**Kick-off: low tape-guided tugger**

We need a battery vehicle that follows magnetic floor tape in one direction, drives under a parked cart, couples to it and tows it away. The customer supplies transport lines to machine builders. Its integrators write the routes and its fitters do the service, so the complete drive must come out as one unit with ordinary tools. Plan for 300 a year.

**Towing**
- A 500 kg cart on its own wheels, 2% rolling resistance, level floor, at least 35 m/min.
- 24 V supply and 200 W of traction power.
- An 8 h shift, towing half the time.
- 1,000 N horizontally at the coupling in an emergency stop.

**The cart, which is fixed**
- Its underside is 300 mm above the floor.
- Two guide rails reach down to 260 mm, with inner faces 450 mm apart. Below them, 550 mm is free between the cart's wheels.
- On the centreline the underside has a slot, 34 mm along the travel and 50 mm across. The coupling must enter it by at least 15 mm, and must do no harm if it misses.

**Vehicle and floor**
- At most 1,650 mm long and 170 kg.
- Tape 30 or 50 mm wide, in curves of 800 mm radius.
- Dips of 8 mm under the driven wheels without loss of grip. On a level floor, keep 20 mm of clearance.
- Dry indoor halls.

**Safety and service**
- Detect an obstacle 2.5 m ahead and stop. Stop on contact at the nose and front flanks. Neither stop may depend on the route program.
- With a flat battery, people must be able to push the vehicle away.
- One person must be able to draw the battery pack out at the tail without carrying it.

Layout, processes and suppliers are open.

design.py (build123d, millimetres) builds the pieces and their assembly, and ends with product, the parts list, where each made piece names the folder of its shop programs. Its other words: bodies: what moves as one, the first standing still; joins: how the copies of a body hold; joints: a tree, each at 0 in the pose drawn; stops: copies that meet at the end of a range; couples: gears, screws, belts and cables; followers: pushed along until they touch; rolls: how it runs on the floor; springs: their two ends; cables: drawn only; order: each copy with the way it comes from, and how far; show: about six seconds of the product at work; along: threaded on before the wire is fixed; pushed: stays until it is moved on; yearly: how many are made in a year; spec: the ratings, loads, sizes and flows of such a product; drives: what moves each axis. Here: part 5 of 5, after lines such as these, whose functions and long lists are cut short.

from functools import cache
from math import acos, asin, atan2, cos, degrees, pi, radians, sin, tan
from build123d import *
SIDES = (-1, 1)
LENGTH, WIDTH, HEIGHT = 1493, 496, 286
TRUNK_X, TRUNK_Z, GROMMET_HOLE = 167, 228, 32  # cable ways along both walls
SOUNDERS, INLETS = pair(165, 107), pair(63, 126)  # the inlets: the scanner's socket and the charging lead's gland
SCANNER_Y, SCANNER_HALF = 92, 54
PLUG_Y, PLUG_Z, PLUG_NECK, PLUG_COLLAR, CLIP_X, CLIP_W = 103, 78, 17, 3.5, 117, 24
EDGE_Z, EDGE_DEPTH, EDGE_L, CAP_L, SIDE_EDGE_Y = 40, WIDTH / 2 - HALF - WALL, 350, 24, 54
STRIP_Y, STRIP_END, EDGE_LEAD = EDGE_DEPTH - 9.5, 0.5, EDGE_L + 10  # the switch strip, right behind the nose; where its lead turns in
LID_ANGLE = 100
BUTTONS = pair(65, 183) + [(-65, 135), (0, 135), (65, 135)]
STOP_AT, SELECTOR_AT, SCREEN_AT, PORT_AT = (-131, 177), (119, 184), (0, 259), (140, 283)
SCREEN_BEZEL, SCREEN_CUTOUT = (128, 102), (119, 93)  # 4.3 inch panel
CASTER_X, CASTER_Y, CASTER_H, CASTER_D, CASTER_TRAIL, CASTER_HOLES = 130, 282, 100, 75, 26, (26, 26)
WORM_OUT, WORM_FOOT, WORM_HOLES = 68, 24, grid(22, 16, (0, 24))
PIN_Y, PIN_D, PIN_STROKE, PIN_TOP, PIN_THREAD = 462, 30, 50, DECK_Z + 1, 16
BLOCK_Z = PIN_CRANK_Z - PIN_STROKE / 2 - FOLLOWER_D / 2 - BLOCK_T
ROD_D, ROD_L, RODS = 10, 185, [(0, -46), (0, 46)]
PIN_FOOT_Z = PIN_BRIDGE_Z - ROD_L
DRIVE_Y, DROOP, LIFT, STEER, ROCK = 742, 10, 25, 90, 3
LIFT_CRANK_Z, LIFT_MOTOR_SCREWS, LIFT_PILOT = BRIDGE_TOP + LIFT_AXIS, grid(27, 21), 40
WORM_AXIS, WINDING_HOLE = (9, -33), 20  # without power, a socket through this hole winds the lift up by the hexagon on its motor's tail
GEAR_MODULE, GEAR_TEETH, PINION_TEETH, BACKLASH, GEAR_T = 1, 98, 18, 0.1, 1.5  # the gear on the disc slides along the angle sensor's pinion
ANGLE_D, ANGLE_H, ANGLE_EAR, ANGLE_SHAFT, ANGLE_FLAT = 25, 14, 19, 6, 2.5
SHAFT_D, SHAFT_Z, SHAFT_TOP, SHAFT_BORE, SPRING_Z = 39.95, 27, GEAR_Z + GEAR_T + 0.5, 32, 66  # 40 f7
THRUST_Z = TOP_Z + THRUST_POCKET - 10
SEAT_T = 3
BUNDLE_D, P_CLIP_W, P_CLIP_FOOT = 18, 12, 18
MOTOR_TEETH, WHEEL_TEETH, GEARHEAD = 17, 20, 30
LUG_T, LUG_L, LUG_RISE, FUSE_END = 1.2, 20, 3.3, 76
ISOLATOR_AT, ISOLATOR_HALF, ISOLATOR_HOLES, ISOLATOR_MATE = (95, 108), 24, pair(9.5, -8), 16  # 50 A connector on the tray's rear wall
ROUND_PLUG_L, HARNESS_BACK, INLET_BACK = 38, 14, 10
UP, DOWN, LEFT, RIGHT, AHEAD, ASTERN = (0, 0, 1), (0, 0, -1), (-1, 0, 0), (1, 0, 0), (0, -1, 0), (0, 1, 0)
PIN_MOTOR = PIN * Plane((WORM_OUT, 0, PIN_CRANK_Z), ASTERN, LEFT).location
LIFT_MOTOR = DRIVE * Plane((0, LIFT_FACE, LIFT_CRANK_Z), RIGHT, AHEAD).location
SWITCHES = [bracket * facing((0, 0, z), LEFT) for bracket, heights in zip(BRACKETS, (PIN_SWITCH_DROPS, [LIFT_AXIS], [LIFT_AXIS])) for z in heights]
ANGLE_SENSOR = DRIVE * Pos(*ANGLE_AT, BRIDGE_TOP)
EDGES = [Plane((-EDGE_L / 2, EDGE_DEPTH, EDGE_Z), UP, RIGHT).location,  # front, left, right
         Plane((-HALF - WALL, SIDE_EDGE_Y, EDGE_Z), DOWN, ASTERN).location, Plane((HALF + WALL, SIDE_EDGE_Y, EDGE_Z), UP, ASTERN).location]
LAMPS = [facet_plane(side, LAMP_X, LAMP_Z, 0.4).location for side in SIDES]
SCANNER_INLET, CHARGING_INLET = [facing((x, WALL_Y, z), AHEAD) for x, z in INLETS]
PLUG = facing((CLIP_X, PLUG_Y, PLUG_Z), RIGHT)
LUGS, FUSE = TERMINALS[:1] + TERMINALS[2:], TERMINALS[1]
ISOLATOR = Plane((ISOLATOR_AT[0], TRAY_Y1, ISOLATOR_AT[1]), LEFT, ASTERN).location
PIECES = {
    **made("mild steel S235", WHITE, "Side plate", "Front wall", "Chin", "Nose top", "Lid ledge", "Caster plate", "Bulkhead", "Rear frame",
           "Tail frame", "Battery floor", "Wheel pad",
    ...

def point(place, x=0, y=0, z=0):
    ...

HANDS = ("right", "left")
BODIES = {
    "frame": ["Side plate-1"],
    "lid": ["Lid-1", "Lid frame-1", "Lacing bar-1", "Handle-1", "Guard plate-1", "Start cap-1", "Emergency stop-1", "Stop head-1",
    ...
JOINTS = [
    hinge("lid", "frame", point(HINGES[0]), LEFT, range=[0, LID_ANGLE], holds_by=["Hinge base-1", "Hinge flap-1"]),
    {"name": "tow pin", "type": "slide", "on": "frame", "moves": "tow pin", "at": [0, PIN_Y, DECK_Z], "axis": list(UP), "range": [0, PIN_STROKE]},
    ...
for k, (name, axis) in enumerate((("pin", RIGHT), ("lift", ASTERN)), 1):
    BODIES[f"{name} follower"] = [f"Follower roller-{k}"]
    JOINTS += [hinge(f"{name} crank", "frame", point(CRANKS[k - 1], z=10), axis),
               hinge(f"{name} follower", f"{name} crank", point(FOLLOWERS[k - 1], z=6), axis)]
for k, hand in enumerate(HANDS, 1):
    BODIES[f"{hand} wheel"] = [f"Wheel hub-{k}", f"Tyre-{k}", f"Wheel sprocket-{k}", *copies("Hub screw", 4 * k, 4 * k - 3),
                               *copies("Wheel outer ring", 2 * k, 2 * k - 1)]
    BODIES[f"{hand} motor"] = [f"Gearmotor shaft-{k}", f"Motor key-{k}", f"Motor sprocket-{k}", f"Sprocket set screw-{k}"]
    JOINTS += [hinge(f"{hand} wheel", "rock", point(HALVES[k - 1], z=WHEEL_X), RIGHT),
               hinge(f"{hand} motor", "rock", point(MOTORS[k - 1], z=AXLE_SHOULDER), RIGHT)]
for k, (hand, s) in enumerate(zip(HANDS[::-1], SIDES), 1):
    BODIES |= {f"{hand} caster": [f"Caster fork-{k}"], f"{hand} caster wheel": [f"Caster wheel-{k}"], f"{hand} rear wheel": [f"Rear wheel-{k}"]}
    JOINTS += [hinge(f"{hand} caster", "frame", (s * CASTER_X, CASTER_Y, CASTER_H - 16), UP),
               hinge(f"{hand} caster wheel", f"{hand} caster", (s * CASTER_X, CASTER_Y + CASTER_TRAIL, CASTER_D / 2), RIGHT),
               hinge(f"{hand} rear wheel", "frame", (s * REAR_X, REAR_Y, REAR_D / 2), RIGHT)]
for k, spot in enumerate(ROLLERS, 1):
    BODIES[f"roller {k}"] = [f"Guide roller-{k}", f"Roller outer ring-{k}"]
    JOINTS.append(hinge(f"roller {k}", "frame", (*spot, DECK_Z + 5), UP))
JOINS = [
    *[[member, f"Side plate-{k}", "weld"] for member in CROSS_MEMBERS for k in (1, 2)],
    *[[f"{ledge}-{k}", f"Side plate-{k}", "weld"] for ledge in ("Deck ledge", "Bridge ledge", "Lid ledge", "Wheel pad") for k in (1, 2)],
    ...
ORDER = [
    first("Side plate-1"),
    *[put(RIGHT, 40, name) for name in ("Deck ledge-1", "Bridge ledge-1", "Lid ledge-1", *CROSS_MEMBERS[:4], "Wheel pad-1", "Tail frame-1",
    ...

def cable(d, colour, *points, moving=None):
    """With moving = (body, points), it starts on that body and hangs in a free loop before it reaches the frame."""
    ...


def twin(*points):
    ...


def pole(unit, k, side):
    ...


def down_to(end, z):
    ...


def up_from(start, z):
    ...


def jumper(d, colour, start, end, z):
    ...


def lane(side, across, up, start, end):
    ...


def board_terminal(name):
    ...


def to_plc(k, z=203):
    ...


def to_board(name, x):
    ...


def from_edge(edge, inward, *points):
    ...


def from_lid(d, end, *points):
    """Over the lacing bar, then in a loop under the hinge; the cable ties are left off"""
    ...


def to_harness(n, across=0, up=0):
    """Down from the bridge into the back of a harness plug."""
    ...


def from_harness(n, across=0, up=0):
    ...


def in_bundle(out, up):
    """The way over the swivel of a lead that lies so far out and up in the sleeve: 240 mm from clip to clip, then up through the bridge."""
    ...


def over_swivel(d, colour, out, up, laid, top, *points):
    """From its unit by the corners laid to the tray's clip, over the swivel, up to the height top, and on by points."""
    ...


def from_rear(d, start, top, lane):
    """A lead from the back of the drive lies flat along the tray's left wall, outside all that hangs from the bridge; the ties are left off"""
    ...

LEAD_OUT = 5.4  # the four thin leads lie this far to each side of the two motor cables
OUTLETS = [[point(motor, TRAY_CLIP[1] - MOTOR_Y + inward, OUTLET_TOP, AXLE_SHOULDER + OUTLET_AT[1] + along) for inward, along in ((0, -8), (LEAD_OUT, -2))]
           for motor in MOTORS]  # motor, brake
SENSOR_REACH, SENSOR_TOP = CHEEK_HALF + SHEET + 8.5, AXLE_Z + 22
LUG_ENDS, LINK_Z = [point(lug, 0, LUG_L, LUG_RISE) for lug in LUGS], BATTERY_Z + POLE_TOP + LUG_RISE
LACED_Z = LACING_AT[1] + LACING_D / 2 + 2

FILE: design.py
SOCKET_POLES = [point(ISOLATOR, 8 * s, -ISOLATOR_HALF, 8) for s in SIDES]
GLAND_END, CHARGING_CORE = point(CHARGING_INLET, z=-8), 2.2
CABLES = [
    cable(6, "black", point(FUSE, 0, FUSE_END, LUG_RISE), (-100, 1150, LINK_Z), (-116, 1200, LINK_Z), (-100, 1250, LINK_Z), LUG_ENDS[1]),
    cable(6, "red", LUG_ENDS[2], (100, 1375, LINK_Z), (62, 1440, 170), (62, 1440, 42), *down_to(SOCKET_POLES[0], 42)),
    cable(6, "black", LUG_ENDS[0], (100, 1100, LINK_Z), (120, 1160, LINK_Z), (120, 1375, LINK_Z), (128, 1450, 140), (128, 1450, 44),
          (SOCKET_POLES[1][0], 1447, 44), SOCKET_POLES[1]),
    *[cable(6, colour, *[point(ISOLATOR, -2.3 * across, ISOLATOR_HALF + along, 8) for along in (32, 90)], *lane(1, across, 6, 1380, 500),
            (153 + across, 410, 198), (153 + across, 260, 190), *down_to(pole("Terminal block-1", k, 1), 175))
      for colour, across, k in (("red", 3.5, 2), ("black", -3.5, 3))],
    *[cable(4, "red", (x, 385, 192), (x, 260, 192), *down_to(pole("Terminal block-1", k, 1), 175),
            moving=("lid", [(SELECTOR_AT[0] + across, SELECTOR_AT[1] + 9, 212), (x, 250, LACED_Z), (x, 340, LACED_Z)]))
      for x, across, k in ((108, -4, 0), (118, 4, 1))],
    cable(6, "black", point(PLUG, z=-PLUG_COLLAR), (96, PLUG_Y, PLUG_Z + 2), (INLETS[1][0] + 4, PLUG_Y + 2, INLETS[1][1] - 8),
          (INLETS[1][0], 124, INLETS[1][1]), GLAND_END),
    *[cable(CHARGING_CORE, colour, GLAND_END, (GLAND_END[0] + 3.2 * k + 3, 178, GLAND_END[2]), (GLAND_END[0] + 3.2 * k + 3, 178, 170 + 3.5 * k),
            *down_to(end, 170 + 3.5 * k))  # plus, minus, pilot
      for colour, k, end in (("red", -2, pole("Charging relay-1", -2, -1)), ("black", -1, pole("Terminal block-1", 2, -1)),
                             ("blue", 0, pole("Charging relay-1", 0, -1)))],
    jumper(3, "red", pole("Charging relay-1", -2, 1), pole("Charging relay-1", -1, -1), 159),  # its two poles in series
    *[jumper(3, "red", pole("Charging relay-1", k, 1), pole("Terminal block-1", way, -1), 162) for k, way in ((-1, 1), (0, 3))],  # plus, coil
    cable(3, "grey", *up_from(pole("Charging relay-1", 1, 1), 180), (70, 215, 200), *down_to(pole("Safety relay-1", -1, -1), 208)),
    cable(3, "grey", *up_from(pole("Charging relay-1", 2, 1), 183), (60, 222, 183), *down_to(pole("PLC-1", 6, -1), 200)),
    jumper(6, "red", pole("Terminal block-1", -3, 1), pole("Contactor-1", -2, -1), 190),
    jumper(6, "red", pole("Contactor-1", -2, 1), pole("Contactor-2", -2, -1), 199),
    cable(6, "red", *from_harness(1, -3.5), (131, 420, 208), (131, 310, 208), *down_to(pole("Contactor-2", -2, 1), 208)),
    cable(6, "black", *from_harness(1, 3.5), (165, 420, 180), (160, 275, 178), *down_to(pole("Terminal block-1", -1, 1), 183)),
    cable(7, "black", *up_from(pole("Motor driver-2", -5, -1), 238), (TRUNK_X, 613, 238), *to_harness(1)),
    cable(7, "black", *up_from(pole("Motor driver-2", -3, -1), 251), (120, 625, 251), (-130, 625, 251), *down_to(pole("Motor driver-1", -3, -1), 251)),
    jumper(3, "red", pole("Terminal block-1", -2, 1), pole("Contactor-1", -1, -1), 197),
    jumper(3, "red", pole("Contactor-1", -1, 1), pole("Contactor-2", -1, -1), 186),
    cable(3, "red", *up_from(pole("Contactor-2", -1, 1), 181), (70, 250, 176), *down_to(board_terminal("brake supply"), 175)),
    cable(3, "blue", *up_from(pole("PLC-1", 3, -1), 207), (-4, 350, 207), (80, 350, 190), *down_to(pole("Contactor-1", 2, -1), 190)),
    jumper(3, "blue", pole("Contactor-1", 2, 1), pole("Contactor-2", 2, -1), 183),
    cable(3, "blue", *up_from(pole("Contactor-2", 2, 1), 190), (100, 250, 200), *down_to(board_terminal("lift enable"), 190)),
    jumper(5, "black", pole("Terminal block-1", -1, -1), pole("Safety relay-1", -2, -1), 206),
    jumper(5, "black", pole("Safety relay-1", -2, 1), board_terminal("supply"), 206),
    jumper(4, "red", pole("Terminal block-1", -3, -1), pole("Converter-1", 3, -1), 165),
    jumper(4, "red", pole("Converter-1", -3, 1), pole("PLC-1", -7, -1), 203),
    jumper(3, "grey", pole("PLC-1", 7, -1), pole("Safety relay-1", -3, 1), 205),
    *[jumper(3, "blue", pole("Safety relay-1", k, -1), pole(f"Contactor-{n}", 0, 1), 205) for n, k in ((1, 0), (2, 1))],
    jumper(4, "grey", pole("PLC-1", 5, -1), board_terminal("inputs"), 203),

    {"d": BUNDLE_D, "finish": "black rubber", "through": in_bundle(0, 0)[:-1]},  # the braided sleeve, in which the six leads are laid up
    over_swivel(7, "black", 0, -3.6, OUTLETS[0][:1], 243, (-88, 640, 243), (80, 640, 243), *down_to(pole("Motor driver-2", 1, 1), 243)),
    over_swivel(7, "black", 0, 3.6, from_rear(7, OUTLETS[1][0], 134, 9.6), 234, *down_to(pole("Motor driver-1", 1, 1), 234)),
    *[over_swivel(4, "blue", -LEAD_OUT, up, laid, 222 - up, (-86, 634, 222 - up), (140, 616, 212 - up), (140, 616, 160), *to_harness(2, -4, -2 * up))
      for up, laid in ((-2.1, OUTLETS[0][1:]), (2.1, from_rear(4, OUTLETS[1][1], 131, 15.2)))],
    *[over_swivel(4, "grey", LEAD_OUT, up, laid, 228 + up, (-135, 742, 228 + up), (-145, 616, 228 + up), *to_harness(0, 7, 2 * up))
      for up, laid in ((-2.1, [*up_from((0, DRIVE_Y - SENSOR_REACH, SENSOR_TOP), 130), (-60, DRIVE_Y - SENSOR_REACH - 4, 134)]),
                       (2.1, from_rear(4, (0, DRIVE_Y + SENSOR_REACH, SENSOR_TOP), 132, 4)))],
    cable(5, "black", point(LIFT_MOTOR, -140, WORM_AXIS[0], WORM_AXIS[1] - 31), (-140, 922, LIFT_CRANK_Z + WORM_AXIS[0]), (182, 922, 249),
          (182, 830, 249), (186, 640, 225), (186, 612, 165), *to_harness(2, 4)),
    *[cable(3, "grey", point(SWITCHES[n], z=-22), point(SWITCHES[n], z=-40), *way, (-184 + n, 640, 222), *to_harness(0, -7, 8 * n - 20))
      for n, way in ((2, [(-180, 790, 222)]),
                     (3, [(90, 860, 235), (70, 916, 240), (-181, 916, 251), (-181, 830, 251)]))],  # over the way of the winding socket
    cable(4, "grey", point(ANGLE_SENSOR, -ANGLE_D / 2, 0, 7), point(ANGLE_SENSOR, -60, 0, 7), (-176, 780, 214), (-176, 630, 214), *to_harness(0, 0, -7)),
    cable(4, "grey", *up_from(pole("Motor driver-1", 3, -1), 238), (-TRUNK_X, 615, 238), *to_harness(0, 0, 7)),
    cable(7, "grey", *from_harness(0, 0, -3), (-150, 420, 205), *to_plc(-7, 210)),
    cable(4, "grey", *from_harness(0, 0, 4), (-140, 425, 210), *to_plc(-1, 205)),
    *[cable(d, colour, *from_harness(2, across, up), (150 + across, 420, 190 + up), *to_board(name, x))
      for d, colour, across, up, name, x in ((4, "blue", -4, 4, "brakes", 102.5), (4, "blue", -4, -4, "brakes", 100.5),
                                             (5, "black", 4, 0, "lift motor", 54))],
    cable(5, "black", point(PIN_MOTOR, -50, -2, -24), (WORM_OUT + 24, PIN_Y - 50, 212), *to_board("pin motor", 75)),
    *[cable(3, "grey", point(SWITCHES[n], z=-22), point(SWITCHES[n], z=-55), *to_plc(k)) for n, k in ((0, -3), (1, -2))],
    cable(4, "grey", *up_from(pole("Motor driver-1", 5, -1), 230), (-110, 618, 240), (130, 618, 240), (135, 700, 232), *down_to(pole("Motor driver-2", 5, -1), 232)),
    cable(4, "grey", (0, CASTER_Y + 40, 48), (0, 366, 48), (-20, 366, 204), *down_to(pole("PLC-1", 7, 1), 204)),
    cable(5, "black", (-SCANNER_HALF, 122, 94), (-84, 122, 94), (-88, 88, 112), (INLETS[0][0], 92, INLETS[0][1]), point(SCANNER_INLET, z=ROUND_PLUG_L)),
    *[cable(4, "black", point(SCANNER_INLET, across, 0, -INLET_BACK), point(SCANNER_INLET, across, 0, -45), (INLETS[0][0], 222, z), *down_to(end, z))
      for across, end, z in ((-2, pole("PLC-1", 1, -1), 204), (2, pole("Safety relay-1", -1, 1), 206))],
    *[lead for n in (0, 1) for lead in twin(point(LAMPS[n], z=-28), point(LAMPS[n], z=-85), (-90 + 8 * n, 225, 200),
                                            *down_to(pole("PLC-1", n - 2, -1), 200))],
    *[lead for s in SIDES for lead in twin((s * (SOUNDERS[1][0] + 10), 170, SOUNDERS[1][1]), (s * 188, 170, SOUNDERS[1][1]), (s * 188, 170, 180),
                                           (s * 150, 160, 180), (-105, 160, 182), (-105, 230, 200),
                                           *down_to(pole("PLC-1", -4 + (s > 0), -1), 200))],

    *[from_edge(edge, 64, (s * 140, 405, 212), (27 + s * 17, 385, 212), *down_to(pole("Safety relay-1", 3, -s), 212))
      for s, edge in zip(SIDES, EDGES[1:])],
    from_edge(EDGES[0], 136, (EDGE_LEAD - EDGE_L / 2, 180, 196), (150, 245, 205), *down_to(pole("Safety relay-1", -3, -1), 205)),
    from_lid(4, pole("Safety relay-1", 2, 1), (STOP_AT[0], STOP_AT[1] + 10, 215), (STOP_AT[0], 240, 221), (STOP_AT[0], 318, 221),
             (-20, 318, LACED_Z)),
    *[from_lid(3, way, (x, y + 10, 212), (x, y + 24, 212), (aside, y + 24, 218), (aside, 316, 226), (end, 318, 226))
      for (x, y), aside, end, way in zip(BUTTONS, (-92, 92, -98, -104, 86), (-76, -44, -68, -60, -36),
                                         [*[pole("PLC-1", k, 1) for k in range(3)], pole("Safety relay-1", 1, 1), board_terminal("lift enable")])],
    from_lid(4, pole("PLC-1", 5, 1), (-28, SCREEN_AT[1] + SCREEN_CUTOUT[1] / 2 - 0.5, LACED_Z)),
    from_lid(3, pole("PLC-1", 6, 1), (PORT_AT[0], PORT_AT[1] + 13, 226), (PORT_AT[0], 318, 226), (-12, 322, 228)),
]

WHEEL_SPEED = 3000 / GEARHEAD * MOTOR_TEETH / WHEEL_TEETH * 6  # 85 rpm, 40 m/min

product = {
    "name": "Lurking magnetic-guided AGV tugger, 500 kg",
    "yearly": 300,
    "pieces": PIECES,
    "bodies": BODIES,
    "joins": JOINS,
    "joints": JOINTS,
    "stops": [
        {"joint": "lid", "at": 0, "between": ["Lid frame-1", "Lid gasket-1"]},
        *[{"joint": "lid", "at": LID_ANGLE, "between": [f"Stay screw-{k}", f"Lid ledge-{k}"]} for k in (1, 2)],
        {"joint": "swivel.turn", "at": -STEER, "between": ["Lift disc-1", "Stop sleeve-1"]},
        {"joint": "swivel.turn", "at": STEER, "between": ["Lift disc-1", "Stop sleeve-2"]},
        {"joint": "swivel.slide", "at": -DROOP, "between": ["Swivel shaft-1", "Swivel sleeve-1"]},
        {"joint": "swivel.slide", "at": THRUST_Z - SHAFT_TOP, "between": ["Swivel shaft-1", "Thrust race-1"]},
        *[{"joint": "rock", "at": s * ROCK, "between": ["Swivel shaft-1", "Cross plate-1"]} for s in SIDES],
    ],
    "couples": [*[{"follows": f"{hand} motor", "drive": f"{hand} wheel", "between": [f"Motor sprocket-{k}", f"Wheel sprocket-{k}"],
                   "belt": f"Chain-{k}"} for k, hand in enumerate(HANDS, 1)],
                {"follows": "angle pinion", "drive": "swivel.turn", "ratio": -GEAR_TEETH / PINION_TEETH, "between": ["Angle pinion-1", "Angle gear-1"]}],
    "followers": [{"joint": "tow pin", "between": ["Pin block-1", "Follower roller-1"], "toward": 1},
                  # The preload spring presses the drive down, and the floor stops it 10 mm above the parked follower
                  {"joint": "swivel.slide", "between": ["Lift disc-1", "Follower roller-2"], "pushed": True}],
    "springs": [
        {"copy": "Preload spring-1", "from": ["swivel", [0, DRIVE_Y, SPRING_Z]], "to": ["spring seat", [0, DRIVE_Y, THRUST_Z - SEAT_T]]},
        *[{"copy": f"Pin spring-{k}", "from": ["frame", [x, PIN_Y + y, PIN_FOOT_Z]], "to": ["tow pin", [x, PIN_Y + y, BLOCK_Z]]}
          for k, (x, y) in enumerate(RODS, 1)],
    ],
    "drives": [
        *[{"joint": f"{hand} wheel", "by": [f"Gearmotor-{k}", f"Gearmotor shaft-{k}"], "rated": 9.5, "peak": 14, "speed": WHEEL_SPEED, "brake": True}
          for k, hand in enumerate(HANDS, 1)],
        {"joint": "pin crank", "by": ["Pin motor-1", "Pin motor shaft-1"], "rated": 3, "peak": 6, "speed": 120},
        {"joint": "lift crank", "by": ["Lift motor-1", "Lift motor shaft-1"], "rated": 25, "peak": 38, "speed": 48},
    ],
    "rolls": {"along": list(AHEAD), "wheels": [*[[f"{hand} wheel", f"Tyre-{k}"] for k, hand in enumerate(HANDS, 1)],
                                               *[[f"{hand} {kind} wheel", f"{kind.title()} wheel-{k}"] for kind in ("caster", "rear")
                                                 for k, hand in enumerate(HANDS[::-1], 1)]]},
    "cables": CABLES,
    "order": ORDER,
    "show": [
        {"light": True, "seconds": 0.3}, {"move": {"roll": 400}, "seconds": 1.2}, {"move": {"pin crank": 180}, "seconds": 1.5},
        {"move": {"roll": 900, "swivel.turn": 30}, "seconds": 1.2}, {"move": {"roll": 1200, "swivel.turn": 0}, "seconds": 1},
        {"move": {"pin crank": 360}, "seconds": 1.5},
        {"move": {"lift crank": 180, "lid": 80}, "seconds": 2},
    ],
    "spec": {
        "size": [WIDTH, LENGTH, HEIGHT],
        "grams": 150000,
        "volts": 24, "watts": 200, "run_hours": 8,
        "loads": [{"on": "Tow pin-1", "newtons": 1000, "way": list(ASTERN), "at": [0, PIN_Y, PIN_TOP]}],  # a 500 kg cart in an emergency stop
    },
}
